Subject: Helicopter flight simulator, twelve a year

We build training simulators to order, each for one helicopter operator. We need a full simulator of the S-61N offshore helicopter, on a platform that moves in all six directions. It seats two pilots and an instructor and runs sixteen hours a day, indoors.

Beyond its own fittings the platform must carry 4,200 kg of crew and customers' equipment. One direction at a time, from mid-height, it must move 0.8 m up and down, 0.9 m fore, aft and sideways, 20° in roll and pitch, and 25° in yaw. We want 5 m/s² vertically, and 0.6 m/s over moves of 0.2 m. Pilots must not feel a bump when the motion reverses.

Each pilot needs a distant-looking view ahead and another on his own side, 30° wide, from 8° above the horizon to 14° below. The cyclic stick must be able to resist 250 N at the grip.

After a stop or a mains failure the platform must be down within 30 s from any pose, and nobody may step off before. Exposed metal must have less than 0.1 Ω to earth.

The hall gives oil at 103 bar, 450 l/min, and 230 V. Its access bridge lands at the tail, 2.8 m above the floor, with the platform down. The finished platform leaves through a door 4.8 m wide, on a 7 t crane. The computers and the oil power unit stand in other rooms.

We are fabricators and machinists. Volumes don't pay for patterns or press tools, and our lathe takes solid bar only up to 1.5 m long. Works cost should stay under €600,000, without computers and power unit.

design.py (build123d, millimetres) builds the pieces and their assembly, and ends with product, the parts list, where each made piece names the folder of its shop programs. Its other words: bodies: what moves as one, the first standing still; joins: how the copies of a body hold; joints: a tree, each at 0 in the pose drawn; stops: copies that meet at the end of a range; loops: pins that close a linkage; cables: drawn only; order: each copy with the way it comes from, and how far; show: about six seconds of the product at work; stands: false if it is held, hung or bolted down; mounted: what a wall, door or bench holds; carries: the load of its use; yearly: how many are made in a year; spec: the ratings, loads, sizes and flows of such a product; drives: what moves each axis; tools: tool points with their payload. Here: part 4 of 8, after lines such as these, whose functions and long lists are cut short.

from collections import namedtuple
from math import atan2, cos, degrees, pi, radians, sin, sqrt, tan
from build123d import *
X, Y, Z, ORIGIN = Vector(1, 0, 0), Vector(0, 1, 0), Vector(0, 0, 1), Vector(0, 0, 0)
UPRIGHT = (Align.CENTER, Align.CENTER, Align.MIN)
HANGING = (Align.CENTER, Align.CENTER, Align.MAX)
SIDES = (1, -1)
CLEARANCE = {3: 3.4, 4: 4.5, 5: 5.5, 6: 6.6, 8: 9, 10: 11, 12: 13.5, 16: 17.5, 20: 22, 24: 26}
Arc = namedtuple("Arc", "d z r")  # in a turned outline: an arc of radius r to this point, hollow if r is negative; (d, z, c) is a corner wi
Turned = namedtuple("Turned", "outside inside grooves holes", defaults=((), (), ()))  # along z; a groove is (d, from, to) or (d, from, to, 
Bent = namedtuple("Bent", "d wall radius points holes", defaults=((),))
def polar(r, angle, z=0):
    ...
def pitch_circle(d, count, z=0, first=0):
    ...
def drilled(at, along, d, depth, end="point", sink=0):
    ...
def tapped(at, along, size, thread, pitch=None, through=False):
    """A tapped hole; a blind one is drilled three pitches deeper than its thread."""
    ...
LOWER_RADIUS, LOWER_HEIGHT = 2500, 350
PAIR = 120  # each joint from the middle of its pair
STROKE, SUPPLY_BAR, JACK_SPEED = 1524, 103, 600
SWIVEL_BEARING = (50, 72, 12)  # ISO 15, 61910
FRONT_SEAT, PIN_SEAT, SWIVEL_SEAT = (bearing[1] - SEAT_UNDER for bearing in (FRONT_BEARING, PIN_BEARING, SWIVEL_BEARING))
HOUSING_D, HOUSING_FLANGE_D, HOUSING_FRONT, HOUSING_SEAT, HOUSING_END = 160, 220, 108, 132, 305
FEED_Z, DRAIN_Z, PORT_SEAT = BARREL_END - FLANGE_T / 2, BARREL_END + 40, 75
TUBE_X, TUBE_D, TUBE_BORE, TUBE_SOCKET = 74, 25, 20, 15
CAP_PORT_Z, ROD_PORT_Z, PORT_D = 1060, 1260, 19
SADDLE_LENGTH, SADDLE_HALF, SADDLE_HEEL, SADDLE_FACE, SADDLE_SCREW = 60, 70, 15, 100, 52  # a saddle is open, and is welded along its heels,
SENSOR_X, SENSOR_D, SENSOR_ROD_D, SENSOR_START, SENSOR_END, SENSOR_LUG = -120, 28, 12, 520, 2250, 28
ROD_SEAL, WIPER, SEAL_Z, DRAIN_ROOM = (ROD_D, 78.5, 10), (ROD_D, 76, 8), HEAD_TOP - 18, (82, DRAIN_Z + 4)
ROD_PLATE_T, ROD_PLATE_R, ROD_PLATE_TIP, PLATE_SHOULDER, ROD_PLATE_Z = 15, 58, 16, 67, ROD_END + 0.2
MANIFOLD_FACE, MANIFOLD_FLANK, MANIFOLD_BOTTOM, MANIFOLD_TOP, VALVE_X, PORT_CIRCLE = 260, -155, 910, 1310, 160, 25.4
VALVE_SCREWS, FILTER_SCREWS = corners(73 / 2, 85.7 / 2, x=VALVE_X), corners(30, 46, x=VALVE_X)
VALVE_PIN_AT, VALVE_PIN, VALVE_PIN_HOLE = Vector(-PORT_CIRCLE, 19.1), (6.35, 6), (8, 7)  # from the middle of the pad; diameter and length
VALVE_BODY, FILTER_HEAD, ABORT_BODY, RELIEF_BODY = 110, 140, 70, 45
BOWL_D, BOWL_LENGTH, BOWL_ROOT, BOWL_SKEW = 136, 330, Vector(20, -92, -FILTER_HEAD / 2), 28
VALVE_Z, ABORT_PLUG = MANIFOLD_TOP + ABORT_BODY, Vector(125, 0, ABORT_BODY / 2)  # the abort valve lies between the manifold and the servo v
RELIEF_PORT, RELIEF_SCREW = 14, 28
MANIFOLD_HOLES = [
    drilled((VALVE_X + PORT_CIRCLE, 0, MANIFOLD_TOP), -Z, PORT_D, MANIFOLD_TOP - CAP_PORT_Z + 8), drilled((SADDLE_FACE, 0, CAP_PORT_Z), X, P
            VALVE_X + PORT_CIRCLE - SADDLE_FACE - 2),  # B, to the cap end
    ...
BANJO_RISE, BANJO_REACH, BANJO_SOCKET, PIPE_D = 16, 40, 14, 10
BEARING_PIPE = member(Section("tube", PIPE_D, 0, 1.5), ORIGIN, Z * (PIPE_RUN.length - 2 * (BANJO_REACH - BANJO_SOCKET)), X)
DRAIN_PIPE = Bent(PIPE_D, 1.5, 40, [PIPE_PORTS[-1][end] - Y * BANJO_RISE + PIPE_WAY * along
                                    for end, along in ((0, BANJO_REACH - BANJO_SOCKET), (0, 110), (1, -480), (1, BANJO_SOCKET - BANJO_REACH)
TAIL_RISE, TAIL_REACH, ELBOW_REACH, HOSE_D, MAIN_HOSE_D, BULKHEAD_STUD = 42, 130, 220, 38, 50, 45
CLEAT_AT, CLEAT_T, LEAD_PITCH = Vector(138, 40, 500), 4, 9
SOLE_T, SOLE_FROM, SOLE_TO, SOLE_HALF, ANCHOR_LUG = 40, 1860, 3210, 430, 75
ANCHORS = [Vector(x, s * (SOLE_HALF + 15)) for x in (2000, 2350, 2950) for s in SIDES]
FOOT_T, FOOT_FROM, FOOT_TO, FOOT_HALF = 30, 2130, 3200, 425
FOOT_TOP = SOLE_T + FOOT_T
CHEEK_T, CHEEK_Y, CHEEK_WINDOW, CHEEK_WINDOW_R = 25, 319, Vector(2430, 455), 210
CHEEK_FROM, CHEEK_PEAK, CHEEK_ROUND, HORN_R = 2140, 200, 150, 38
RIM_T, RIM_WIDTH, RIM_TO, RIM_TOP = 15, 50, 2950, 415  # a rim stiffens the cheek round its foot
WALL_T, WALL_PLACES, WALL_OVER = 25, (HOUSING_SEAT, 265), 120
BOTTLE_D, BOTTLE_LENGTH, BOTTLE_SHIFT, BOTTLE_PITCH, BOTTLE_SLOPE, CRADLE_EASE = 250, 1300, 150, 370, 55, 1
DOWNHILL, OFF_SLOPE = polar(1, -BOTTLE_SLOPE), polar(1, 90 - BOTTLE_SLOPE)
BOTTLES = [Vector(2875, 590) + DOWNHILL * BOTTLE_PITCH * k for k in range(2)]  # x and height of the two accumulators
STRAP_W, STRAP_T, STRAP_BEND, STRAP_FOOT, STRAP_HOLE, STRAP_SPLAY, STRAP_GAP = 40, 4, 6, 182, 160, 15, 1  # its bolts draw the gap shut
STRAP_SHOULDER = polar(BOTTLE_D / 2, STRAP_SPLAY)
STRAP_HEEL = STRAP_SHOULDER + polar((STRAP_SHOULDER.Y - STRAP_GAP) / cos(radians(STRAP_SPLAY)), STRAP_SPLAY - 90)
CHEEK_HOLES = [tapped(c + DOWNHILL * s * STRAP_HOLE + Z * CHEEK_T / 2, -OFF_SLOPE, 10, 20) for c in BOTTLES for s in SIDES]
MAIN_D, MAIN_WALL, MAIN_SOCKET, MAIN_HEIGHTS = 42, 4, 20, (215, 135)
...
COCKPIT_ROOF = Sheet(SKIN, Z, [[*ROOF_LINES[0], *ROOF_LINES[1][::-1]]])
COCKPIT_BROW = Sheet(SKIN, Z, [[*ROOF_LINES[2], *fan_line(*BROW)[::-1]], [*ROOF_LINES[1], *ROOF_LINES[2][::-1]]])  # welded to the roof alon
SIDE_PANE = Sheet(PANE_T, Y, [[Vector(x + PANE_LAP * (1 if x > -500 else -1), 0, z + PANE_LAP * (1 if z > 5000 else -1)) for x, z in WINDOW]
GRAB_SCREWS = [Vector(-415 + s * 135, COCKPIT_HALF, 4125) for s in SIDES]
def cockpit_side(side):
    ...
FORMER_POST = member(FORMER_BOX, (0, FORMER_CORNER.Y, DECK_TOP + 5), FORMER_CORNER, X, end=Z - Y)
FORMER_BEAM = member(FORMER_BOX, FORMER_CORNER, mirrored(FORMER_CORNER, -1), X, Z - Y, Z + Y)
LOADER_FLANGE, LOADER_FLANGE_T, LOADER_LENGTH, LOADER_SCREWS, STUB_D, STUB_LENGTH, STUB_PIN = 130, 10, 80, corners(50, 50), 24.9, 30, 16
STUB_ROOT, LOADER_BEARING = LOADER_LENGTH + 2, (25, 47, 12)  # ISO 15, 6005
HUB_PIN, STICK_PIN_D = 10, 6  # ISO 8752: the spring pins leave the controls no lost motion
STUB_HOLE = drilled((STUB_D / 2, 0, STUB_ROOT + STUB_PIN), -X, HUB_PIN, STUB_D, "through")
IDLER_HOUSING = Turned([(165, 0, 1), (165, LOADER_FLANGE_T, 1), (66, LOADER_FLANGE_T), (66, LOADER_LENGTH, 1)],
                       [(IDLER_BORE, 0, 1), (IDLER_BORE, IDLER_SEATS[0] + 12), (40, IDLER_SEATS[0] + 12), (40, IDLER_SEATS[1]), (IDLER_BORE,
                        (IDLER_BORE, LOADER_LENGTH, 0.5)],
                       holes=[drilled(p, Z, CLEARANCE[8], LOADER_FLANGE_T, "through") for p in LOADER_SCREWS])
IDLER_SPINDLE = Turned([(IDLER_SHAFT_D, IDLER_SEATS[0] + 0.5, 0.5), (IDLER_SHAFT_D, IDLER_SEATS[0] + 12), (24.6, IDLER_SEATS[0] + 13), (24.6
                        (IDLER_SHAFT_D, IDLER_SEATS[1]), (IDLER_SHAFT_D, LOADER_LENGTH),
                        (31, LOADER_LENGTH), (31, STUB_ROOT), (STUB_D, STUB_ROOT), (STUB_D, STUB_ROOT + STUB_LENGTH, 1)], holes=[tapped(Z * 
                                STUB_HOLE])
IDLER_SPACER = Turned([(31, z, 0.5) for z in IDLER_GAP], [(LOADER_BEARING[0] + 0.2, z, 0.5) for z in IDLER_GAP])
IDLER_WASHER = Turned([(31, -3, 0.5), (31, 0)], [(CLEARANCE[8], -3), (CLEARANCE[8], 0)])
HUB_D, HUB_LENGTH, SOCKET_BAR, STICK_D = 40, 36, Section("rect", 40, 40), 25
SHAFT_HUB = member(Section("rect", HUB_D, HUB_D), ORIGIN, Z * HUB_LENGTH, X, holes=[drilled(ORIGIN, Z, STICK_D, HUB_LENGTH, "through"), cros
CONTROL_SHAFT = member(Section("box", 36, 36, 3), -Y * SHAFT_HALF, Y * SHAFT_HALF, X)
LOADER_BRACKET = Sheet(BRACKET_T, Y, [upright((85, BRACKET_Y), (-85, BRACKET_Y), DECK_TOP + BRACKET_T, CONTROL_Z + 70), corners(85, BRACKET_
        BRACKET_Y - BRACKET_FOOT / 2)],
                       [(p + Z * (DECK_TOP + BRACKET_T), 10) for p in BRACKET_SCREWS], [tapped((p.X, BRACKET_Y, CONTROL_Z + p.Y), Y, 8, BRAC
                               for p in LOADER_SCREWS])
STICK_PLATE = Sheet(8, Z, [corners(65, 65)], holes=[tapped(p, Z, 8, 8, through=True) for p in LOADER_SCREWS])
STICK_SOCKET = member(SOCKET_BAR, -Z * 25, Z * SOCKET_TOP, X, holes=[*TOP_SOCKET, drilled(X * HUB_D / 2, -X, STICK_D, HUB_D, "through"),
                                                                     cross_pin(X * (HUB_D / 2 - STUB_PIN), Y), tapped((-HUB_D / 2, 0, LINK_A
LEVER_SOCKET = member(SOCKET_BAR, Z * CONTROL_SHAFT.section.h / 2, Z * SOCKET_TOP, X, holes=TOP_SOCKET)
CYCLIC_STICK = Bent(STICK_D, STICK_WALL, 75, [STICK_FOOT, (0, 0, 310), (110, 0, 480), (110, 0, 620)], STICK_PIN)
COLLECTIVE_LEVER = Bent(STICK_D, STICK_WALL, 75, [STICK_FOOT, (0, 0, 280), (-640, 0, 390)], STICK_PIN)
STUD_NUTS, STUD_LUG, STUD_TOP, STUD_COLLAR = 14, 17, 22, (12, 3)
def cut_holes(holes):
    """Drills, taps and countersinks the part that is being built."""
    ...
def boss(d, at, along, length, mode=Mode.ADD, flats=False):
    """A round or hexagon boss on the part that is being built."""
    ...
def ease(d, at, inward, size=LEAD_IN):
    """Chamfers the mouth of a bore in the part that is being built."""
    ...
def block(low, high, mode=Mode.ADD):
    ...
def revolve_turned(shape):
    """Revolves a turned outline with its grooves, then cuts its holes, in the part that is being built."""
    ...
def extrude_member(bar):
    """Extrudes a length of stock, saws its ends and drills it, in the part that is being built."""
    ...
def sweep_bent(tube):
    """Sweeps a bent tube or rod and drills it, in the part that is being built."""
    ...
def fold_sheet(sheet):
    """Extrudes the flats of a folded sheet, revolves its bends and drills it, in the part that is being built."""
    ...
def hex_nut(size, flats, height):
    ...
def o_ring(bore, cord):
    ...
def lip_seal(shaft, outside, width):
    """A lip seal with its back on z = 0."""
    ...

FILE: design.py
def make_rod_plate():
    """Carries the transducer's rod; the piston rod turns freely in its bearing."""
    lean = degrees(atan2(sqrt(SENSOR_X**2 - (ROD_PLATE_R - ROD_PLATE_TIP) ** 2), ROD_PLATE_R - ROD_PLATE_TIP))
    with BuildPart() as plate:
        with BuildSketch():
            Circle(ROD_PLATE_R)
            with PolarLocations(0, 2):
                Polygon(polar(ROD_PLATE_R, lean), polar(ROD_PLATE_R, -lean), polar(ROD_PLATE_TIP, -lean) - X * SENSOR_X, polar(ROD_PLATE_TIP, lean) - X * SENSOR_X, align=None)
            with PolarLocations(-SENSOR_X, 2):
                Circle(ROD_PLATE_TIP)
                Circle(CLEARANCE[10] / 2, mode=Mode.SUBTRACT)
            Circle(PLATE_SHOULDER / 2, mode=Mode.SUBTRACT)
        extrude(amount=ROD_PLATE_T)
        boss(SWIVEL_SEAT, ORIGIN, Z, SWIVEL_BEARING[2], Mode.SUBTRACT)
        ease(SWIVEL_SEAT, ORIGIN, Z)
    return plate.part


def make_manifold():
    with BuildPart() as manifold:
        block((SADDLE_FACE, MANIFOLD_FLANK, MANIFOLD_BOTTOM), (MANIFOLD_FACE, PORT_SEAT, MANIFOLD_TOP))
        cut_holes(MANIFOLD_HOLES)
    return manifold.part


def make_bearing_pipe():
    with BuildPart() as pipe:
        extrude_member(BEARING_PIPE)
    return pipe.part


def make_drain_pipe():
    with BuildPart() as pipe:
        sweep_bent(DRAIN_PIPE)
    return pipe.part


def make_barrel_o_ring():
    return o_ring(85, 3)


def make_port_o_ring():
    return o_ring(23, 2.5)


def make_rod_seal():
    return lip_seal(*ROD_SEAL)


def make_wiper():
    return lip_seal(*WIPER)


def make_servo_valve():
    with BuildPart() as valve:
        block((-52, -64, 0), (52, 64, VALVE_BODY))
        chamfer(valve.edges().filter_by(Axis.Z), 6)
        boss(76, (0, -80, 58), Y, 160)  # the spool's end caps
        block((-48, -32, VALVE_BODY), (48, 32, VALVE_BODY + 70))  # pilot stage
        boss(60, Z * (VALVE_BODY + 70), Z, 55)  # torque motor
        boss(24, (48, 0, VALVE_BODY + 40), X, 40)  # plug
        boss(VALVE_PIN[0], VALVE_PIN_AT, -Z, VALVE_PIN[1])
        cut_holes([drilled(p - X * VALVE_X, Z, CLEARANCE[10], VALVE_BODY, "through") for p in VALVE_SCREWS])
    return valve.part


def make_filter():
    way = polar(1, BOWL_SKEW)
    with BuildPart() as unit:
        block((-50, MANIFOLD_FLANK, -FILTER_HEAD), (60, 58, 0))
        fillet(unit.edges().filter_by(Axis.Z), 12)
        boss(BOWL_D, BOWL_ROOT, way, BOWL_LENGTH)
        fillet(unit.faces().sort_by(Axis(ORIGIN, way))[-1].edges(), 30)
        cut_holes([drilled(p - X * VALVE_X, -Z, CLEARANCE[10], FILTER_HEAD, "through") for p in FILTER_SCREWS])
    return unit.part


def make_abort_valve():
    """A sandwich for the servo valve's pad."""
    with BuildPart() as valve:
        block((-52, -64, 0), (52, 64, ABORT_BODY))
        boss(44, (52, 0, ABORT_PLUG.Z), X, 55)  # coil
        block(ABORT_PLUG - (18, 14, 14), ABORT_PLUG + (0, 14, 14))  # plug
        boss(VALVE_PIN[0], VALVE_PIN_AT, -Z, VALVE_PIN[1])
        cut_holes([drilled(VALVE_PIN_AT + Z * ABORT_BODY, -Z, *VALVE_PIN_HOLE)])
        cut_holes([drilled(p - X * VALVE_X, Z, CLEARANCE[10], ABORT_BODY, "through") for p in VALVE_SCREWS])
        cut_holes([drilled(p, Z, PORT_D, ABORT_BODY, "through") for p in pitch_circle(2 * PORT_CIRCLE, 4)])
    return valve.part


def make_relief_valve():
    with BuildPart() as valve:
        block((-38, -22, 0), (38, 22, RELIEF_BODY))
        boss(30, (38, 0, RELIEF_BODY / 2), X, 10, flats=True)
        boss(20, (48, 0, RELIEF_BODY / 2), X, 22)  # the cap over its setting screw
        cut_holes([drilled(X * s * RELIEF_SCREW, Z, CLEARANCE[6], RELIEF_BODY, "through") for s in SIDES])
    return valve.part


def make_lead_cleat():
    """Brazed on the cap tube; the jack's four leads are tied into one of its slots, in a rubber sleeve."""
    with BuildPart() as cleat:
        with BuildSketch():
            Polygon((TUBE_X, -17), (CLEAT_AT.X - 30, -CLEAT_AT.Y - 12), (CLEAT_AT.X + 30, -CLEAT_AT.Y - 12), (CLEAT_AT.X + 30, CLEAT_AT.Y + 12),
                    (CLEAT_AT.X - 30, CLEAT_AT.Y + 12), (TUBE_X, 17), align=None)
            with Locations((TUBE_X, 0)):
                Circle(17)
                Circle(TUBE_D / 2 + 0.1, mode=Mode.SUBTRACT)
            with Locations(*((CLEAT_AT.X, s * CLEAT_AT.Y) for s in SIDES)):
                SlotOverall(40, 10, mode=Mode.SUBTRACT)
        extrude(amount=CLEAT_T)
    return cleat.part


def make_pressure_transducer():
    with BuildPart() as sensor:
        revolve_turned(Turned([(14, -9), (14, 10), (24, 10), (24, 60, 2), (14, 60), (14, 80)]))
        boss(22, ORIGIN, Z, 10, flats=True)
    return sensor.part


def make_banjo():
    with BuildPart() as banjo:
        revolve_turned(Turned([(14, -9), (14, 0), (24, 0), (24, 28)], [(6, -9), (6, BANJO_RISE + 3), (0, BANJO_RISE + 3), (0, 28)]))
        boss(19, Z * 28, Z, 7, flats=True)
        boss(16, (5, 0, BANJO_RISE), X, BANJO_REACH - 17)
        boss(17, (BANJO_REACH - 12, 0, BANJO_RISE), X, 12, flats=True)
        cut_holes([drilled((BANJO_REACH, 0, BANJO_RISE), -X, PIPE_D, BANJO_SOCKET + 0.5, "flat"), drilled((BANJO_REACH, 0, BANJO_RISE), -X, 5, BANJO_REACH, "flat")])
    return banjo.part


def make_hose_tail():
    """A swivel elbow with the crimped sleeve of its hose, which leaves along +x."""
    with BuildPart() as tail:
        boss(27, -Z * 16, Z, 16)
        boss(36, ORIGIN, Z, 14, flats=True)
        block((-20, -20, 14), (20, 20, TAIL_RISE + 21))
        boss(36, (20, 0, TAIL_RISE), X, 25, flats=True)
        boss(HOSE_D + 8, (45, 0, TAIL_RISE), X, ELBOW_REACH - 45)
        cut_holes([drilled(-Z * 16, Z, 19, TAIL_RISE + 16 + 11, "flat"), drilled((ELBOW_REACH, 0, TAIL_RISE), -X, 20, ELBOW_REACH, "flat")])
    return tail.part


def make_port_plug():
    with BuildPart() as plug:
        revolve_turned(Turned([(27, -16), (27, 0), (32, 0), (32, 5, 1)]))
        boss(12, Z * 5, -Z, 9, Mode.SUBTRACT, flats=True)
    return plug.part


def make_transducer_tube():
    with BuildPart() as tube:
        revolve_turned(Turned([(14, SENSOR_START - 25), (14, SENSOR_START), (SENSOR_D, SENSOR_START, 2), (SENSOR_D, SENSOR_END, 2)],
                              [(0, SENSOR_START - 25), (0, SENSOR_START + 40), (SENSOR_ROD_D + 0.2, SENSOR_START + 40), (SENSOR_ROD_D + 0.2, SENSOR_END)]))
    return tube.part


def make_transducer_rod():
    low = SENSOR_START + 100 + STROKE / 2
    with BuildPart() as rod:
        revolve_turned(Turned([(SENSOR_ROD_D, low), (SENSOR_ROD_D, ROD_PLATE_Z - 8), (18, ROD_PLATE_Z - 8), (18, ROD_PLATE_Z), (10, ROD_PLATE_Z), (10, ROD_PLATE_Z + 28)]))
    return rod.part


def make_transducer_nut():
    return hex_nut(10, 16, 8.4)


def make_set_screw_m8x14():
    with BuildPart() as piece:
        revolve_turned(Turned([(6, -14), (8, -13), (8, 0)]))
    return piece.part


# ======================================================================== pedestals and floor piping
def make_sole_plate():
    with BuildPart() as plate:
        with BuildSketch():
            with Locations(((SOLE_FROM + SOLE_TO) / 2, 0)):
                RectangleRounded(SOLE_TO - SOLE_FROM, 2 * SOLE_HALF, 40)
            with Locations(*ANCHORS):
                RectangleRounded(2 * ANCHOR_LUG, 2 * ANCHOR_LUG, 25)
            with Locations(((FOOT_FROM + FOOT_TO) / 2, 0)):
                RectangleRounded(FOOT_TO - FOOT_FROM - 260, 2 * CHEEK_Y - 120, 60, mode=Mode.SUBTRACT)  # for the grout
        extrude(amount=SOLE_T)
        cut_holes(SOLE_HOLES)
    return plate.part


def make_pedestal_foot():
    with BuildPart() as foot:
        with BuildSketch():
            with Locations(((FOOT_FROM + FOOT_TO) / 2, 0)):
                RectangleRounded(FOOT_TO - FOOT_FROM, 2 * FOOT_HALF, 40)
        extrude(amount=FOOT_T)
        cut_holes(FOOT_HOLES)
    return foot.part


def make_pedestal_cheek():
    """Its round window lets the jack swing and the cross pin out; its slope cradles the accumulators."""
    peak, toe = BOTTLES[0] - DOWNHILL * CHEEK_PEAK, BOTTLES[1] + DOWNHILL * BOTTLE_PITCH / 2
    heel, horn, shoulder = Vector(CHEEK_FROM, FOOT_TOP), Vector(CHEEK_FROM, CHEEK_WINDOW.Y), peak - OFF_SLOPE * 100
    lips = [CHEEK_WINDOW + polar(CHEEK_WINDOW_R, a) for a in (20, 180)]
    with BuildPart() as cheek:
        with BuildSketch() as outline:
            Polygon(heel, (toe.X - 10, FOOT_TOP), toe, peak, shoulder, lips[0], CHEEK_WINDOW, horn, align=None)
            with Locations(CHEEK_WINDOW):
                Circle(CHEEK_WINDOW_R, mode=Mode.SUBTRACT)
            with Locations(*(c + OFF_SLOPE * CRADLE_EASE for c in BOTTLES)):
                Circle(BOTTLE_D / 2 + CRADLE_EASE, mode=Mode.SUBTRACT)
            for corner, radius in ((heel, CHEEK_ROUND), (horn, HORN_R), (lips[1], HORN_R), (lips[0], CHEEK_ROUND), (shoulder, 2 * HORN_R), (peak, 18)):
                fillet(outline.vertices().sort_by_distance(corner)[0], radius)
        extrude(amount=CHEEK_T)
        cut_holes(CHEEK_HOLES)
    return cheek.part


def make_cheek_rim():
    half = RIM_WIDTH / 2
    near, far, low = CHEEK_FROM + half, RIM_TO - half, FOOT_TOP + half
    with BuildPart() as rim:
        with BuildSketch():
            with BuildLine():
                FilletPolyline((near, RIM_TOP), (near, low), (far, low), (far, RIM_TOP), radius=CHEEK_ROUND - half)
                offset(amount=half)
            make_face()
        extrude(amount=RIM_T)
    return rim.part


def extrude_wall(top, bottom, half):
    """A wall that carries a pair of yoke housings, from x = bottom to top, in the part that is being built."""
    with BuildSketch() as outline:
        with Locations(((top + bottom) / 2, 0)):
            Rectangle(top - bottom, 2 * half)
    extrude(outline.sketch, WALL_T)
    for s in SIDES:
        with Locations((0, s * PAIR)):
            Cylinder(HOUSING_D / 2, WALL_T, align=UPRIGHT, mode=Mode.SUBTRACT)
            Cone(HOUSING_D / 2 + 1, HOUSING_D / 2, 1, align=UPRIGHT, mode=Mode.SUBTRACT)
    cut_holes(WALL_HOLES)


def make_pedestal_wall():
    with BuildPart() as wall:
        extrude_wall(WALL_OVER, FOOT_TOP - LOWER_HEIGHT, CHEEK_Y)
    return wall.part


def make_accumulator():
    r, half = BOTTLE_D / 2, BOTTLE_LENGTH / 2
    neck = half - r + sqrt(r**2 - 35**2)
    with BuildPart() as bottle:
        revolve_turned(Turned([(50, -half - 60), (50, -half - 25), (70, -half - 25), (70, -neck), Arc(BOTTLE_D, r - half, r), (BOTTLE_D, half - r), Arc(70, neck, r),
                               (70, half + 15), (34, half + 15), (34, half + 55)]))
    return bottle.part


def make_accumulator_tail():
    with BuildPart() as tail:
        revolve_turned(Turned([(27, -16), (27, 0), (33, 0), (33, 45), (HOSE_D + 8, 45), (HOSE_D + 8, TAIL_REACH)]))
        for z, length in ((0, 14), (20, 22)):
            boss(36, Z * z, Z, length, flats=True)
        boss(PORT_D, -Z * 16, Z, 16 + TAIL_REACH, Mode.SUBTRACT)
    return tail.part


def make_accumulator_strap():
    across = lambda p: Vector(-p.X, p.Y)
    with BuildPart() as strap:
        with BuildSketch():
            with BuildLine() as inside:
                FilletPolyline((STRAP_FOOT, STRAP_GAP), STRAP_HEEL, STRAP_SHOULDER, radius=STRAP_BEND + STRAP_T)
                mirror(about=Plane.YZ)
                ThreePointArc(STRAP_SHOULDER, Y * BOTTLE_D / 2, across(STRAP_SHOULDER))
                offset(inside.wire(), STRAP_T, side=Side.RIGHT)
            make_face()
        extrude(amount=STRAP_W / 2, both=True)
        cut_holes(STRAP_HOLES)
    return strap.part


def make_middle_block():
    with BuildPart() as piece:
        extrude_member(HUB)
    return piece.part


def make_middle_block_foot():
    with BuildPart() as foot:
        with BuildSketch():
            Circle(HUB_FOOT)
            with PolarLocations(HUB_FOOT - 28, 3, 30):
                Circle(CLEARANCE[16] / 2, mode=Mode.SUBTRACT)
        extrude(amount=HUB_FOOT_T)
    return foot.part


def make_pedestal_block():
    with BuildPart() as piece:
        extrude_member(SPLITTER)
    return piece.part


def make_main_pipe():
    with BuildPart() as pipe:
        extrude_member(MAIN_PIPE)
    return pipe.part


def make_pressure_riser():
    with BuildPart() as riser:
        extrude_member(RISERS["Pressure riser"])
    return riser.part


def make_return_riser():
    with BuildPart() as riser:
        extrude_member(RISERS["Return riser"])
    return riser.part


def make_riser_tee():
    with BuildPart() as tee:
        extrude_member(RISER_TEE)
    return tee.part


def make_pipe_stand():
    with BuildPart() as stand:
        with BuildSketch():
            Polygon((-60, 0), (60, 0), (42, MAIN_HEIGHTS[0]), (-42, MAIN_HEIGHTS[0]), align=None)
            with Locations((0, MAIN_HEIGHTS[0])):
                Circle(42)
            with Locations(*((0, z) for z in MAIN_HEIGHTS)):
                Circle(MAIN_D / 2 + 0.5, mode=Mode.SUBTRACT)
        extrude(amount=STAND_T)
    return stand.part


def make_trunking():
    with BuildPart() as trunking:
        extrude_member(TRUNKING)
    return trunking.part


def straight_tail(stud, bore, hose):
    """An M36 x 2 stud, a swivel nut, and the crimped sleeve of a hose, which leaves along +z."""
    with BuildPart() as tail:
        revolve_turned(Turned([(36, -stud), (36, 0), (42, 0), (42, 45), (hose + 8, 45), (hose + 8, TAIL_REACH)]))
        boss(50, ORIGIN, Z, 14, flats=True)
        boss(50, Z * 20, Z, 22, flats=True)
        boss(bore, -Z * stud, Z, stud + TAIL_REACH, Mode.SUBTRACT)
        ease(bore, -Z * stud, Z, (30 - bore) / 2)  # the seat of the cone
    return tail.part


def make_supply_tail():
    return straight_tail(18, 26, MAIN_HOSE_D)


def make_bulkhead_tail_dn32():
    return straight_tail(BULKHEAD_STUD, 26, MAIN_HOSE_D)


def make_bulkhead_tail_dn25():
    return straight_tail(BULKHEAD_STUD, 20, HOSE_D)


def make_box_body():
    with BuildPart() as body:
        fold_sheet(BOX_BODY)
    return body.part


def make_box_face():
    with BuildPart() as face:
        fold_sheet(BOX_FACE)
    return face.part


def make_box_end():
    with BuildPart() as end:
        fold_sheet(BOX_END)
    return end.part

def make_box_door():
    with BuildPart() as door:
        fold_sheet(BOX_DOOR)
    return door.part


def box_hinge_leaf(outline, first):
    """Extrudes a leaf of the box's hinge along z, and clears it of the other leaf's knuckles, in the part that is being built."""
    half = BOX_KNUCKLE * BOX_KNUCKLES / 2
    with BuildSketch() as section:
        Polygon(*outline, align=None)
        Circle(BOX_HINGE_R)
    extrude(section.sketch, half, both=True)
    for k in range(1 - first, BOX_KNUCKLES, 2):
        boss(2 * BOX_HINGE_R + 0.4, Z * (k * BOX_KNUCKLE - half - 0.05), Z, BOX_KNUCKLE + 0.1, Mode.SUBTRACT)


def make_box_hinge():
    """The fixed leaf, with the pin and the lip that stops the door."""
    r, lip = BOX_HINGE_R, BOX_DOOR_SWING - 90
    with BuildPart() as leaf:
        box_hinge_leaf([ORIGIN, polar(16, lip), polar(16, lip + 20), (BOX_DOOR_T - r, 14), (BOX_DOOR_T - r, BOX_LEAF), (-r, BOX_LEAF), (-r, r / 2)], 0)
        Cylinder(r / 2, BOX_KNUCKLE * BOX_KNUCKLES)
        cut_holes([drilled(p, -X, BOX_HINGE_HOLE, BOX_DOOR_T, "through") for p in BOX_HINGE_SCREWS])
    return leaf.part


def make_box_hinge_leaf():
    with BuildPart() as leaf:
        box_hinge_leaf([ORIGIN, (-BOX_DOOR_T, 0), (-BOX_DOOR_T, -BOX_LEAF), (0, -BOX_LEAF)], 1)
        Hole(BOX_HINGE_R / 2 + 0.05)
    return leaf.part


def make_box_chart():
    with BuildPart() as chart:
        fold_sheet(BOX_CHART)
    return chart.part


def make_cabinet_foot():
    with BuildPart() as foot:
        fold_sheet(CABINET_FOOT)
    return foot.part


def make_cabinet_plate():
    with BuildPart() as plate:
        fold_sheet(CABINET_PLATE)
    return plate.part


def make_cabinet_side():
    with BuildPart() as side:
        fold_sheet(CABINET_SIDE)
    return side.part


def make_indicator_side():
    with BuildPart() as side:
        fold_sheet(INDICATOR_SIDE)
    return side.part


def make_cabinet_roof():
    with BuildPart() as roof:
        fold_sheet(CABINET_ROOF)
    return roof.part


def make_cabinet_cover():
    with BuildPart() as cover:
        fold_sheet(CABINET_COVER)
    return cover.part


def make_t_handle():
    end, face = -CAM_REACH - CAM_T + 0.2, ESCUTCHEON_T + 0.1
    with BuildPart() as handle:
        boss(18, (0, -HANDLE_WIDTH / 2, 48), Y, HANDLE_WIDTH)
        fillet(handle.edges().filter_by(GeomType.CIRCLE), 5)
        revolve_turned(Turned([(14, -CAM_REACH), (14, face), (28, face), (28, face + 12), (22, face + 18), (22, 60, 3)]))
        block((-LATCH_SQUARE / 2, -LATCH_SQUARE / 2, end), (LATCH_SQUARE / 2, LATCH_SQUARE / 2, -CAM_REACH))
        block((-26, -5, face), (0, 5, face + 7))  # runs between the pegs
        cut_holes([tapped(Z * end, Z, 8, 16)])
    return handle.part


def make_escutcheon():
    """It lies on the box's door; two pegs end the handle's quarter turn."""
    with BuildPart() as case:
        with BuildSketch():
            Circle(29)
            SlotCenterPoint(ESCUTCHEON_SCREWS[0], ESCUTCHEON_SCREWS[1], 30)
        extrude(amount=ESCUTCHEON_T)
        boss(LATCH_BOSS, ORIGIN, -Z, CAM_REACH - 0.2)
        with Locations((-22, -9, ESCUTCHEON_T), (9, 22, ESCUTCHEON_T)):
            Cylinder(4, 8, align=UPRIGHT)
        Hole(14.1 / 2)
        cut_holes([tapped(p, Z, 4, 7) for p in ESCUTCHEON_SCREWS])
    return case.part


def make_box_cam():
    with BuildPart() as cam:
        with BuildSketch():
            with Locations((sum(CAM_ENDS) / 2, 0)):
                SlotOverall(CAM_ENDS[1] - CAM_ENDS[0], -2 * CAM_ENDS[0])
            Rectangle(LATCH_SQUARE + 0.3, LATCH_SQUARE + 0.3, mode=Mode.SUBTRACT)
        extrude(amount=CAM_T)
    return cam.part


def make_pressure_gauge():
    with BuildPart() as gauge:
        revolve_turned(Turned([(14, -52), (14, -36), (GAUGE_D, -36), (GAUGE_D, 0), (GAUGE_D + 14, 0), (GAUGE_D + 14, 6, 2)]))
    return gauge.part


def make_pressure_indicator():
    with BuildPart() as unit:
        with BuildSketch():
            RectangleRounded(*INDICATOR_SIZE[:2], 6)
        extrude(amount=INDICATOR_SIZE[2])
        fillet(unit.faces().sort_by(Axis.Z)[-1].edges(), 3)
        boss(INDICATOR_SPIGOT, ORIGIN, -Z, BOX_END_T + 2)
        cut_holes([tapped(p, Z, 4, 10) for p in INDICATOR_SCREWS])
    return unit.part


def make_cable_gland():
    with BuildPart() as gland:
        revolve_turned(Turned([(32, -8), (32, 30, 3)]))
        boss(36, ORIGIN, Z, 6, flats=True)
        cut_holes([drilled(p - Z * 8, Z, LEAD_D + 0.6, 38, "through") for p in GLAND_HOLES])
    return gland.part


def make_control_gland():
    with BuildPart() as gland:
        revolve_turned(Turned([(20, -8), (20, 24, 3)]))
        boss(24, ORIGIN, Z, 5, flats=True)
        boss(CONTROL_D + 0.6, -Z * 8, Z, 32, Mode.SUBTRACT)
    return gland.part


def make_servo_card():
    with BuildPart() as card:
        with BuildSketch():
            Rectangle(CARD_LENGTH, CARD_WIDTH)
            with Locations(*CARD_HOLES):
                Circle(4.3 / 2, mode=Mode.SUBTRACT)
        extrude(amount=CARD_T)
    return card.part


def make_loader_card():
    return make_servo_card()


def make_relay_card():
    return make_servo_card()


def make_card_spacer():
    with BuildPart() as spacer:
        revolve_turned(Turned([(8, 0), (8, CARD_RISE)], [(4.3, 0), (4.3, CARD_RISE)]))
    return spacer.part


# ======================================================================== truss and upper joint blocks
def make_block_top():
    with BuildPart() as top:
        block((BLOCK_NOSE, -BLOCK_HALF - BLOCK_CHEEK_T, 0), (BLOCK_BACK, BLOCK_HALF + BLOCK_CHEEK_T, BLOCK_TOP_T))
        cut_holes(BLOCK_TOP_HOLES)
    return top.part


def make_block_wall():
    with BuildPart() as wall:
        extrude_wall(WALL_OVER, BLOCK_CEILING, BLOCK_HALF)
        cut_holes([STRUT_TAP])
    return wall.part


def make_block_cheek():
    with BuildPart() as cheek:
        with BuildSketch():
            Polygon((BLOCK_CEILING, 20), (BLOCK_CEILING + 110, HOUSING_SEAT - 10), (BLOCK_DEPTH - 20, HOUSING_SEAT - 10), (BLOCK_DEPTH, BLOCK_BACK), (BLOCK_CEILING, BLOCK_BACK),
                    align=None)
        extrude(amount=BLOCK_CHEEK_T)
    return cheek.part


def make_block_back():
    with BuildPart() as back:
        block((BLOCK_TOP_X, -BLOCK_HALF - BLOCK_CHEEK_T, 0), (BLOCK_DEPTH + 10, BLOCK_HALF + BLOCK_CHEEK_T, BLOCK_BACK_T))
    return back.part


def make_block_guard():
    """The outer plate of a joint block, with its lifting hole."""
    stud = GUARD_STUDS[0]
    with BuildPart() as guard:
        with BuildSketch() as outline:
            Polygon(*((x, s * y) for s in (-1, 1) for x, y in ((BLOCK_TOP_X, BLOCK_HALF), (stud.X + GUARD_LOBE, stud.Y + GUARD_LOBE - 8),
                                                               (stud.X + GUARD_LOBE, stud.Y - GUARD_LOBE))[:: -s]),
                    align=None)
            fillet(outline.vertices().filter_by(lambda v: v.X > 0 and abs(v.Y) > stud.Y), GUARD_LOBE)
            with Locations((stud.X + GUARD_LOBE + 75, 0)):
                Circle(100, mode=Mode.SUBTRACT)
            with Locations((GUARD_WINDOW, 0)):
                Circle(GUARD_WINDOW_D / 2, mode=Mode.SUBTRACT)
        extrude(amount=GUARD_T, dir=Z)
        cut_holes(GUARD_HOLES)
    return guard.part


def make_prop_stud():
    with BuildPart() as stud:
        revolve_turned(PROP_STUD)
    return stud.part


def make_guard_strut():
    with BuildPart() as strut:
        revolve_turned(GUARD_STRUT)
    return strut.part


def make_top_chord():
    with BuildPart() as chord:
        extrude_member(TOP_CHORD)
    return chord.part


def make_bottom_chord():
    with BuildPart() as chord:
        extrude_member(BOTTOM_CHORD)
    return chord.part


def make_ring_tie():
    with BuildPart() as tie:
        extrude_member(RING_TIE)
    return tie.part


def make_top_tie():
    with BuildPart() as tie:
        extrude_member(TOP_TIE)
    return tie.part


def make_truss_post():
    with BuildPart() as post:
        extrude_member(TRUSS_POST)
    return post.part


def make_left_diagonal():
    with BuildPart() as diagonal:
        extrude_member(END_DIAGONALS[1])
    return diagonal.part


def make_right_diagonal():
    with BuildPart() as diagonal:
        extrude_member(END_DIAGONALS[-1])
    return diagonal.part


def make_truss_brace():
    with BuildPart() as brace:
        extrude_member(TRUSS_BRACE)
    return brace.part


def make_gusset():
    with BuildPart() as gusset:
        fold_sheet(GUSSET)
    return gusset.part


def make_truss_pad():
    with BuildPart() as pad:
        fold_sheet(TRUSS_PAD)
    return pad.part


# ======================================================================== deck
def make_deck_pad():
    with BuildPart() as pad:
        fold_sheet(DECK_PAD)
    return pad.part


def make_keel():
    with BuildPart() as keel:
        extrude_member(KEEL)
    return keel.part


def make_bearer():
    with BuildPart() as bearer:
        extrude_member(BEARER)
    return bearer.part


def make_keel_web():
    with BuildPart() as web:
        fold_sheet(WEB)
    return web.part


def make_skirt_strip():
    with BuildPart() as strip:
        extrude_member(STRIP)
    return strip.part


def make_cross_beam():
    with BuildPart() as beam:
        extrude_member(CROSS_BEAM)
    return beam.part


def make_end_beam():
    with BuildPart() as beam:
        extrude_member(END_BEAM)
    return beam.part


def make_right_edge_beam():
    with BuildPart() as beam:
        extrude_member(EDGE_BEAMS[1])
    return beam.part


def make_left_edge_beam():
    with BuildPart() as beam:
        extrude_member(EDGE_BEAMS[-1])
    return beam.part


def make_outrigger_rib():
    with BuildPart() as rib:
        fold_sheet(RIB)
    return rib.part


def make_tray_bearer():
    with BuildPart() as bearer:
        extrude_member(TRAY_BEARER)
    return bearer.part


def make_cable_tray():
    with BuildPart() as tray:
        fold_sheet(TRAY)
    return tray.part


def make_loom_beam():
    with BuildPart() as beam:
        extrude_member(LOOM_BEAM)
    return beam.part


def make_loom_pad():
    with BuildPart() as pad:
        extrude_member(LOOM_PAD)
    return pad.part


def make_floor_plate_a():
    with BuildPart() as a:
        fold_sheet(floor_plate(0))
    return a.part


def make_floor_plate_b():
    with BuildPart() as b:
        fold_sheet(floor_plate(1))
    return b.part


def make_floor_plate_c():
    with BuildPart() as c:
        fold_sheet(floor_plate(2))
    return c.part


def make_floor_plate_d():
    with BuildPart() as d:
        fold_sheet(floor_plate(3))
    return d.part


def make_floor_plate_e():
    with BuildPart() as e:
        fold_sheet(floor_plate(4))
    return e.part


def make_front_right_skirt():
    with BuildPart() as skirt:
        fold_sheet(side_skirt(1, True))
    return skirt.part


def make_front_left_skirt():
    with BuildPart() as skirt:
        fold_sheet(side_skirt(-1, True))
    return skirt.part


def make_rear_right_skirt():
    with BuildPart() as skirt:
        fold_sheet(side_skirt(1, False))
    return skirt.part


def make_rear_left_skirt():
    with BuildPart() as skirt:
        fold_sheet(side_skirt(-1, False))
    return skirt.part


def make_front_skirt():
    with BuildPart() as skirt:
        fold_sheet(FRONT_SKIRT)
    return skirt.part


def make_rear_skirt():
    with BuildPart() as skirt:
        fold_sheet(REAR_SKIRT)
    return skirt.part


def make_duct_spigot():
    with BuildPart() as spigot:
        extrude_member(SPIGOT)
    return spigot.part


def make_branch_stub():
    with BuildPart() as stub:
        extrude_member(BRANCH_STUB)
    return stub.part


def make_lifting_lug():
    with BuildPart() as lug:
        extrude_member(LUG)
    return lug.part


def make_lattice_hanger():
    with BuildPart() as hanger:
        extrude_member(LATTICE["Lattice hanger"])
    return hanger.part


def make_lattice_post():
    with BuildPart() as post:
        extrude_member(LATTICE["Lattice post"])
    return post.part


def make_lattice_heel():
    with BuildPart() as heel:
        extrude_member(LATTICE["Lattice heel"])
    return heel.part


def make_lattice_strut():
    with BuildPart() as strut:
        extrude_member(LATTICE["Lattice strut"])
    return strut.part


def make_lattice_rail():
    with BuildPart() as rail:
        extrude_member(LATTICE["Lattice rail"])
    return rail.part


def make_lattice_tie():
    with BuildPart() as tie:
        extrude_member(LATTICE["Lattice tie"])
    return tie.part


def make_lattice_diagonal():
    with BuildPart() as diagonal:
        extrude_member(LATTICE["Lattice diagonal"])
    return diagonal.part


def make_lattice_foot():
    with BuildPart() as foot:
        fold_sheet(LATTICE_FOOT)
    return foot.part


# ======================================================================== rails
def make_side_hoop():
    with BuildPart() as hoop:
        sweep_bent(rail_hoop(2 * SIDE_BAY))
    return hoop.part


def make_nose_hoop():
    with BuildPart() as hoop:
        sweep_bent(NOSE_HOOP)
    return hoop.part


def make_rear_side_rail():
    with BuildPart() as rail:
        sweep_bent(REAR_SIDE_RAIL)
    return rail.part


def make_rail_post():
    with BuildPart() as post:
        extrude_member(RAIL_POST)
    return post.part


def make_side_mid_rail():
    with BuildPart() as rail:
        extrude_member(mid_rail(SIDE_BAY))
    return rail.part


def make_front_mid_rail():
    with BuildPart() as rail:
        extrude_member(mid_rail(FRONT_BAY))
    return rail.part


def make_corner_mid_rail():
    with BuildPart() as rail:
        extrude_member(mid_rail(CORNER_BAY))
    return rail.part


def make_short_mid_rail():
    with BuildPart() as rail:
        extrude_member(mid_rail(REAR_BAY))
    return rail.part


def make_rail_foot():
    with BuildPart() as foot:
        with BuildSketch():
            SlotOverall(110, 56, rotation=90)
            Circle(6, mode=Mode.SUBTRACT)  # vents the tube
            with Locations(*RAIL_FOOT_SCREWS):
                Circle(5, mode=Mode.SUBTRACT)
        extrude(amount=RAIL_FOOT_T)
    return foot.part


def make_gate_hoop():
    with BuildPart() as hoop:
        sweep_bent(GATE_HOOP)
    return hoop.part


def make_gate_mid_rail():
    with BuildPart() as rail:
        extrude_member(mid_rail(GATE_BAY))
    return rail.part


def make_gate_stop():
    with BuildPart() as stop:
        fold_sheet(GATE_STOP)
    return stop.part


def make_gate_hinge_pin():
    with BuildPart() as half:
        boss(KNUCKLE_D, ORIGIN, -Z, 40)
        block((-4, 0, -40), (4, (RAIL.w - GATE_GAP) / 2, 0))
        boss(8, ORIGIN, Z, 28)
    return half.part


def make_gate_hinge_socket():
    with BuildPart() as half:
        boss(KNUCKLE_D, Z * 0.05, Z, 39.95)
        block((-4, 0, 0.05), (4, (GATE_GAP - RAIL.w) / 2, 40))
        boss(8.1, ORIGIN, Z, 29, Mode.SUBTRACT)
    return half.part


def make_gate_lock():
    with BuildPart() as case:
        block(*GATE_LOCK)
        boss(GATE_BOLT_D + 0.1, GATE_BOLT_AT, Y, GATE_BOLT_THROW, Mode.SUBTRACT)
        boss(GATE_BOLT_D + 4.2, GATE_BOLT_AT + Y * GATE_BOLT_THROW, Y, GATE_BOLT_THROW + 10, Mode.SUBTRACT)
        cut_holes([drilled(p, Z, CLEARANCE[6], GATE_LOCK[1].Z, "through") for p in GATE_LOCK_SCREWS])
    return case.part


def make_gate_bolt():
    with BuildPart() as bolt:
        boss(GATE_BOLT_D, GATE_BOLT_AT - Y * GATE_BOLT_THROW, Y, 2 * GATE_BOLT_THROW)
        boss(GATE_BOLT_D + 4, GATE_BOLT_AT + Y * GATE_BOLT_THROW, Y, 10)
    return bolt.part


# ======================================================================== cabin
def make_side_sill():
    with BuildPart() as sill:
        extrude_member(SIDE_SILL)
    return sill.part


def make_end_sill():
    with BuildPart() as sill:
        extrude_member(END_SILL)
    return sill.part


def make_cabin_post():
    with BuildPart() as post:
        extrude_member(CABIN_POST)
    return post.part


def make_rafter():
    with BuildPart() as rafter:
        extrude_member(RAFTER)
    return rafter.part


def make_roof_beam():
    with BuildPart() as beam:
        extrude_member(ROOF_BEAM)
    return beam.part


def make_stringer():
    with BuildPart() as stringer:
        extrude_member(STRINGER)
    return stringer.part


def make_wall_post():
    with BuildPart() as post:
        extrude_member(WALL_POST)
    return post.part


def make_door_lintel():
    with BuildPart() as lintel:
        extrude_member(DOOR_LINTEL)
    return lintel.part


def make_portal_lintel():
    with BuildPart() as lintel:
        extrude_member(PORTAL_LINTEL)
    return lintel.part


def make_hinge_plate():
    with BuildPart() as plate:
        fold_sheet(HINGE_PLATE)
    return plate.part


def make_cabin_side():
    with BuildPart() as side:
        fold_sheet(CABIN_SIDE)
    return side.part


def make_cabin_roof():
    with BuildPart() as roof:
        fold_sheet(CABIN_ROOF)
    return roof.part


def make_front_wall():
    with BuildPart() as wall:
        fold_sheet(end_wall(PORTAL_HALF, PORTAL_TOP))
    return wall.part


def make_rear_wall():
    with BuildPart() as wall:
        fold_sheet(REAR_WALL)
    return wall.part


def make_drip_rail():
    with BuildPart() as rail:
        extrude_member(DRIP)
    return rail.part


def make_door():
    with BuildPart() as door:
        fold_sheet(DOOR)
    return door.part


def make_hinge_post():
    """The cranked leaf and the pin of a lift-off hinge; the pin is the z axis."""
    wall = CABIN_REAR - HINGE_AT.X
    with BuildPart() as leaf:
        block((wall, 10, -45), (wall + HINGE_LEAF, 45, 45))
        block((wall, 0, -45), (0, 12, 0))
        boss(KNUCKLE_D, -Z * 45, Z, 45)
        boss(8, ORIGIN, Z, 40)
        cut_holes([drilled(p + X * wall, X, CLEARANCE[6], HINGE_LEAF, "through") for p in HINGE_SCREWS["fixed"]])
    return leaf.part

def make_hinge_leaf():
    door = DOOR_X + DOOR_T - HINGE_AT.X
    with BuildPart() as leaf:
        block((door, -60, -45), (door + HINGE_LEAF, -14, 45))
        block((door, -16, 0.05), (0, -4, 45))
        boss(KNUCKLE_D, Z * 0.05, Z, 44.95)
        boss(8.1, ORIGIN, Z, 41, Mode.SUBTRACT)
        cut_holes([drilled(p + X * door, X, CLEARANCE[6], HINGE_LEAF, "through") for p in HINGE_SCREWS["door"]])
    return leaf.part


def make_door_magnet():
    with BuildPart() as magnet:
        block((-45, -85, -42), (-12, 85, 0))
        cut_holes([drilled(p + X * (HOOP_X[2] - DOOR_X), -Z, CLEARANCE[6], 42, "through") for p in LOCK_SCREWS])
    return magnet.part


def make_door_armature():
    with BuildPart() as plate:
        block((-12, -60, -42), (0, 60, -6))
        cut_holes([tapped(p - LOCK_AT, -X, 6, 12, through=True) for p in ARMATURE_SCREWS])
    return plate.part


def make_latch_case():
    """Its flange lies on the door; two pegs end the lever's quarter turn."""
    with BuildPart() as case:
        Box(56, 104, LATCH_FLANGE_T, align=UPRIGHT)
        boss(LATCH_BOSS, ORIGIN, -Z, LATCH_REACH - 0.2)
        with Locations((-22, -9, LATCH_FLANGE_T), (9, 22, LATCH_FLANGE_T)):
            Cylinder(4, 8, align=UPRIGHT)
        Hole(14.1 / 2)
        cut_holes([drilled(p, Z, CLEARANCE[6], LATCH_FLANGE_T, "through") for p in LATCH_SCREWS])
    return case.part


def make_latch_lever():
    end, face = -LATCH_REACH - TONGUE_T + 0.2, LATCH_FLANGE_T + 0.1
    with BuildPart() as lever:
        revolve_turned(Turned([(14, -LATCH_REACH), (14, face), (28, face), (28, 55, 2)]))
        block((-LATCH_SQUARE / 2, -LATCH_SQUARE / 2, end), (LATCH_SQUARE / 2, LATCH_SQUARE / 2, -LATCH_REACH))
        block((-26, -5, face), (0, 5, face + 7))  # runs between the pegs
        boss(18, Z * 43, -X, 120)
        cut_holes([tapped(Z * end, Z, 8, TONGUE_T + 9.8)])
    return lever.part


def make_latch_tongue():
    with BuildPart() as tongue:
        with BuildSketch():
            with Locations((sum(TONGUE_ENDS) / 2, 0)):
                SlotOverall(TONGUE_ENDS[1] - TONGUE_ENDS[0], TONGUE_WIDTH)
            Rectangle(LATCH_SQUARE + 0.3, LATCH_SQUARE + 0.3, mode=Mode.SUBTRACT)
        extrude(amount=TONGUE_T)
    return tongue.part


def make_door_buffer():
    with BuildPart() as buffer:
        revolve_turned(Turned([(8, -10), (8, 0), (BUFFER_D, 0), (BUFFER_D, 40, 3)]))
    return buffer.part


def ceiling_flange():
    """The plate by which a unit hangs under a roof beam, in the part that is being built."""
    Box(44, 330, 3, align=HANGING)
    cut_holes([drilled(p, -Z, CLEARANCE[6], 3, "through") for p in CEILING_SCREWS])


def make_cabin_lamp():
    with BuildPart() as lamp:
        ceiling_flange()
        Box(44, 270, 45, align=HANGING)
    return lamp.part


def make_loudspeaker():
    with BuildPart() as speaker:
        ceiling_flange()
        block((-22, -110, -160), (100, 110, 0))
        ease(60, (100, 0, -80), -X, 35)  # the cone
    return speaker.part


def make_pull_handle():
    half = (PULL_SCREWS[0] - PULL_SCREWS[1]).length / 2
    with BuildPart() as handle:
        sweep_bent(Bent(14, 0, 20, [(0, 0, -half), (45, 0, -half), (45, 0, half), (0, 0, half)], [tapped(Z * s * half, X, 6, 14) for s in SIDES]))
    return handle.part


def make_rack_base():
    with BuildPart() as base:
        fold_sheet(RACK_BASE)
    return base.part


def make_rack_side():
    with BuildPart() as side:
        fold_sheet(RACK_SIDE)
    return side.part


def make_rack_strip():
    with BuildPart() as strip:
        extrude_member(RACK_STRIP)
    return strip.part


def make_rack_runner():
    with BuildPart() as runner:
        extrude_member(RACK_RUNNER)
    return runner.part


def make_earth_stud():
    with BuildPart() as stud:
        boss(6, -Z * 8, Z, 28)
        boss(10, ORIGIN, Z, 14, flats=True)
    return stud.part


def make_weld_stud():
    """With its nuts; it is welded on at z = 0."""
    with BuildPart() as stud:
        boss(STUD_COLLAR[0], ORIGIN, Z, STUD_COLLAR[1])
        boss(10, ORIGIN, Z, STUD_NUTS, flats=True)
        boss(6, ORIGIN, Z, STUD_TOP)
    return stud.part


def make_floor_earth_stud():
    with BuildPart() as stud:
        boss(8, -Z * FLOOR_T, Z, FLOOR_T + STUD_TOP)
        boss(13, ORIGIN, Z, STUD_NUTS, flats=True)
    return stud.part


def make_rack_back():
    with BuildPart() as back:
        fold_sheet(RACK_BACK)
    return back.part


def make_rack_top():
    with BuildPart() as top:
        fold_sheet(RACK_TOP)
    return top.part


def make_card_panel():
    with BuildPart() as panel:
        fold_sheet(CARD_PANEL)
    return panel.part


def rack_unit(depth):
    """A 19 inch unit, 6 units high, with two grips; the back of its front plate is x = 0."""
    with BuildPart() as unit:
        block((0, -PANEL_HALF, 0.4 - 3 * UNIT), (SKIN, PANEL_HALF, 3 * UNIT - 0.4))
        block((-depth, -215, -UNIT_HALF_HEIGHT), (0, 215, UNIT_HALF_HEIGHT))
        for s in SIDES:
            block((SKIN, s * 200, -60), (38, s * 210, 60))
            block((SKIN, s * 200, -50), (28, s * 210, 50), Mode.SUBTRACT)
        cut_holes([drilled(p, X, 7, SKIN, "through") for p in BAY_SCREWS])
    return unit.part


def make_power_supply():
    return rack_unit(280)


def make_interface_unit():
    return rack_unit(260)


def make_amplifier():
    return rack_unit(290)


def make_desk_top():
    with BuildPart() as top:
        fold_sheet(DESK_TOP)
    return top.part


def make_desk_end():
    with BuildPart() as end:
        fold_sheet(DESK_END)
    return end.part


def make_monitor():
    with BuildPart() as monitor:
        with BuildSketch(Plane.XZ):
            Polygon((190, 0), (150, 380), (-60, 380), (-190, 260), (-190, 0), align=None)
        extrude(amount=210, both=True)
        with BuildSketch(Plane((170, 0, 200), x_dir=Y, z_dir=(380, 0, 40))):
            RectangleRounded(340, 270, 35)
        extrude(amount=12, both=True, mode=Mode.SUBTRACT)
        cut_holes([tapped(p, Z, 6, 12) for p in MONITOR_SCREWS])
    return monitor.part


def make_switch_panel():
    with BuildPart() as panel:
        Box(*PANEL_SIZE, 4, align=UPRIGHT)
        Box(106, 350, 45, align=HANGING)
        with GridLocations(50, 55, 2, 6):
            Box(24, 24, 12, align=UPRIGHT)
        cut_holes([drilled(p, Z, CLEARANCE[4], 4, "through") for p in PANEL_SCREWS])
    return panel.part


def make_stop_button():
    with BuildPart() as button:
        revolve_turned(Turned([(18, -50), (18, -25), (22, -25), (22, 0), (30, 0), (30, 18), (40, 18), (40, 28, 4)]))
    return button.part


def make_button_nut():
    return hex_nut(22, 27, 6)


def crew_seat(pan):
    """It faces +x."""
    with BuildPart() as seat:
        with BuildSketch(Plane.XZ) as side:
            with Locations((SEAT_CORNER, pan)):
                Polygon((400, -75), (405, 25), (0, 0), (-110, 655), (-190, 645), (-90, -95), align=None)
            fillet(side.vertices(), 30)
        extrude(amount=230, both=True)
        for s in SIDES:
            block((SEAT_SCREWS[1].X - 25, s * 170, 0), (SEAT_SCREWS[0].X + 25, s * 210, SEAT_RAIL_T))
            for x in (-150, 150):
                block((x - 20, s * 172, 0), (x + 20, s * 208, pan - 55))
        cut_holes([drilled(p, Z, CLEARANCE[8], SEAT_RAIL_T, "through") for p in SEAT_SCREWS])
    return seat.part


def make_seat():
    return crew_seat(PILOT_PAN)


def make_instructor_seat():
    return crew_seat(INSTRUCTOR_PAN)


# ======================================================================== cockpit
def make_cockpit_right_side():
    with BuildPart() as side:
        fold_sheet(cockpit_side(1))
    return side.part


def make_cockpit_left_side():
    with BuildPart() as side:
        fold_sheet(cockpit_side(-1))
    return side.part


def make_nose():
    with BuildPart() as nose:
        fold_sheet(NOSE)
    return nose.part


def make_bonnet():
    with BuildPart() as bonnet:
        fold_sheet(BONNET)
    return bonnet.part


def make_windscreen_frame():
    with BuildPart() as piece:
        fold_sheet(WINDSCREEN)
    return piece.part


def make_cockpit_roof():
    with BuildPart() as roof:
        fold_sheet(COCKPIT_ROOF)
    return roof.part


def make_cockpit_brow():
    with BuildPart() as brow:
        fold_sheet(COCKPIT_BROW)
    return brow.part


def make_former_post():
    with BuildPart() as post:
        extrude_member(FORMER_POST)
    return post.part


def make_former_beam():
    with BuildPart() as beam:
        extrude_member(FORMER_BEAM)
    return beam.part


def make_front_pane():
    with BuildPart() as pane:
        fold_sheet(FRONT_PANE)
    return pane.part


def make_side_pane():
    with BuildPart() as pane:
        fold_sheet(SIDE_PANE)
    return pane.part


def make_grab_handle():
    half = (GRAB_SCREWS[0] - GRAB_SCREWS[1]).length / 2
    with BuildPart() as handle:
        sweep_bent(Bent(14, 0, 20, [(0, 0, -half), (45, 0, -half), (45, 0, half), (0, 0, half)], [tapped(Z * s * half, X, 6, 14) for s in SIDES]))
    return handle.part


def make_side_knob():
    with BuildPart() as knob:
        revolve_turned(Turned([(14, 0), (14, 14), (32, 18), (32, 28, 4)], holes=[tapped(ORIGIN, Z, 6, 12)]))
    return knob.part


# ======================================================================== flying controls
def make_loader_case():
    """A vane actuator with its servo valve and its torque and angle transducers."""
    with BuildPart() as case:
        Box(LOADER_FLANGE, LOADER_FLANGE, LOADER_FLANGE_T, align=UPRIGHT)
        Cylinder(42, LOADER_LENGTH, align=UPRIGHT)
        block((-32, 30, LOADER_FLANGE_T), (32, 90, LOADER_LENGTH - 5))
        boss(25, Z * 5, Z, LOADER_LENGTH, Mode.SUBTRACT)
        boss(60, Z * 20, Z, 40, Mode.SUBTRACT)
        cut_holes([drilled(p, Z, CLEARANCE[8], LOADER_FLANGE_T, "through") for p in LOADER_SCREWS])
    return case.part


def make_loader_shaft():
    with BuildPart() as shaft:
        revolve_turned(Turned([(24.95, 6), (24.95, 20.02), (59, 20.02), (59, 59.98), (24.95, 59.98), (24.95, LOADER_LENGTH + 0.5), (31, LOADER_LENGTH + 0.5), (31, STUB_ROOT),
                               (STUB_D, STUB_ROOT), (STUB_D, STUB_ROOT + STUB_LENGTH, 1)], holes=[STUB_HOLE]))
    return shaft.part


def make_idler_housing():
    with BuildPart() as housing:
        revolve_turned(IDLER_HOUSING)
    return housing.part


def make_idler_spindle():
    with BuildPart() as spindle:
        revolve_turned(IDLER_SPINDLE)
    return spindle.part


def make_idler_spacer():
    with BuildPart() as spacer:
        revolve_turned(IDLER_SPACER)
    return spacer.part


def make_idler_washer():
    with BuildPart() as washer:
        revolve_turned(IDLER_WASHER)
    return washer.part


def make_inner_ring_6005():
    with BuildPart() as piece:
        revolve_turned(Turned([(32, 0), (32, 12)], [(25, 0), (25, 12)]))
    return piece.part


def make_outer_ring_6005():
    with BuildPart() as piece:
        revolve_turned(Turned([(47, 0, 0.3), (47, 12, 0.3)], [(32.05, 0), (32.05, 12)]))
    return piece.part


def make_shaft_hub():
    with BuildPart() as hub:
        extrude_member(SHAFT_HUB)
    return hub.part


def make_control_shaft():
    with BuildPart() as shaft:
        extrude_member(CONTROL_SHAFT)
    return shaft.part


def make_loader_bracket():
    with BuildPart() as bracket:
        fold_sheet(LOADER_BRACKET)
    return bracket.part


def make_stick_plate():
    with BuildPart() as plate:
        fold_sheet(STICK_PLATE)
    return plate.part


def make_stick_socket():
    with BuildPart() as socket:
        extrude_member(STICK_SOCKET)
    return socket.part


def make_lever_socket():
    with BuildPart() as socket:
        extrude_member(LEVER_SOCKET)
    return socket.part


def make_cyclic_stick():
    with BuildPart() as stick:
        sweep_bent(CYCLIC_STICK)
    return stick.part


def make_collective_lever():
    with BuildPart() as lever:
        sweep_bent(COLLECTIVE_LEVER)
    return lever.part


def spring_pin(d, wall):
    """As it is fitted, from z = 0 downward."""
    with BuildPart() as pin:
        revolve_turned(Turned([(d + 0.02, -HUB_D, 0.6), (d + 0.02, 0, 0.6)], [(d - 2 * wall, -HUB_D), (d - 2 * wall, 0)]))
        block((0, -0.06 * d, -HUB_D), (d, 0.06 * d, 0), Mode.SUBTRACT)
    return pin.part


def make_hub_pin():
    return spring_pin(HUB_PIN, 2)


def make_stick_pin():
    return spring_pin(STICK_PIN_D, 1.2)
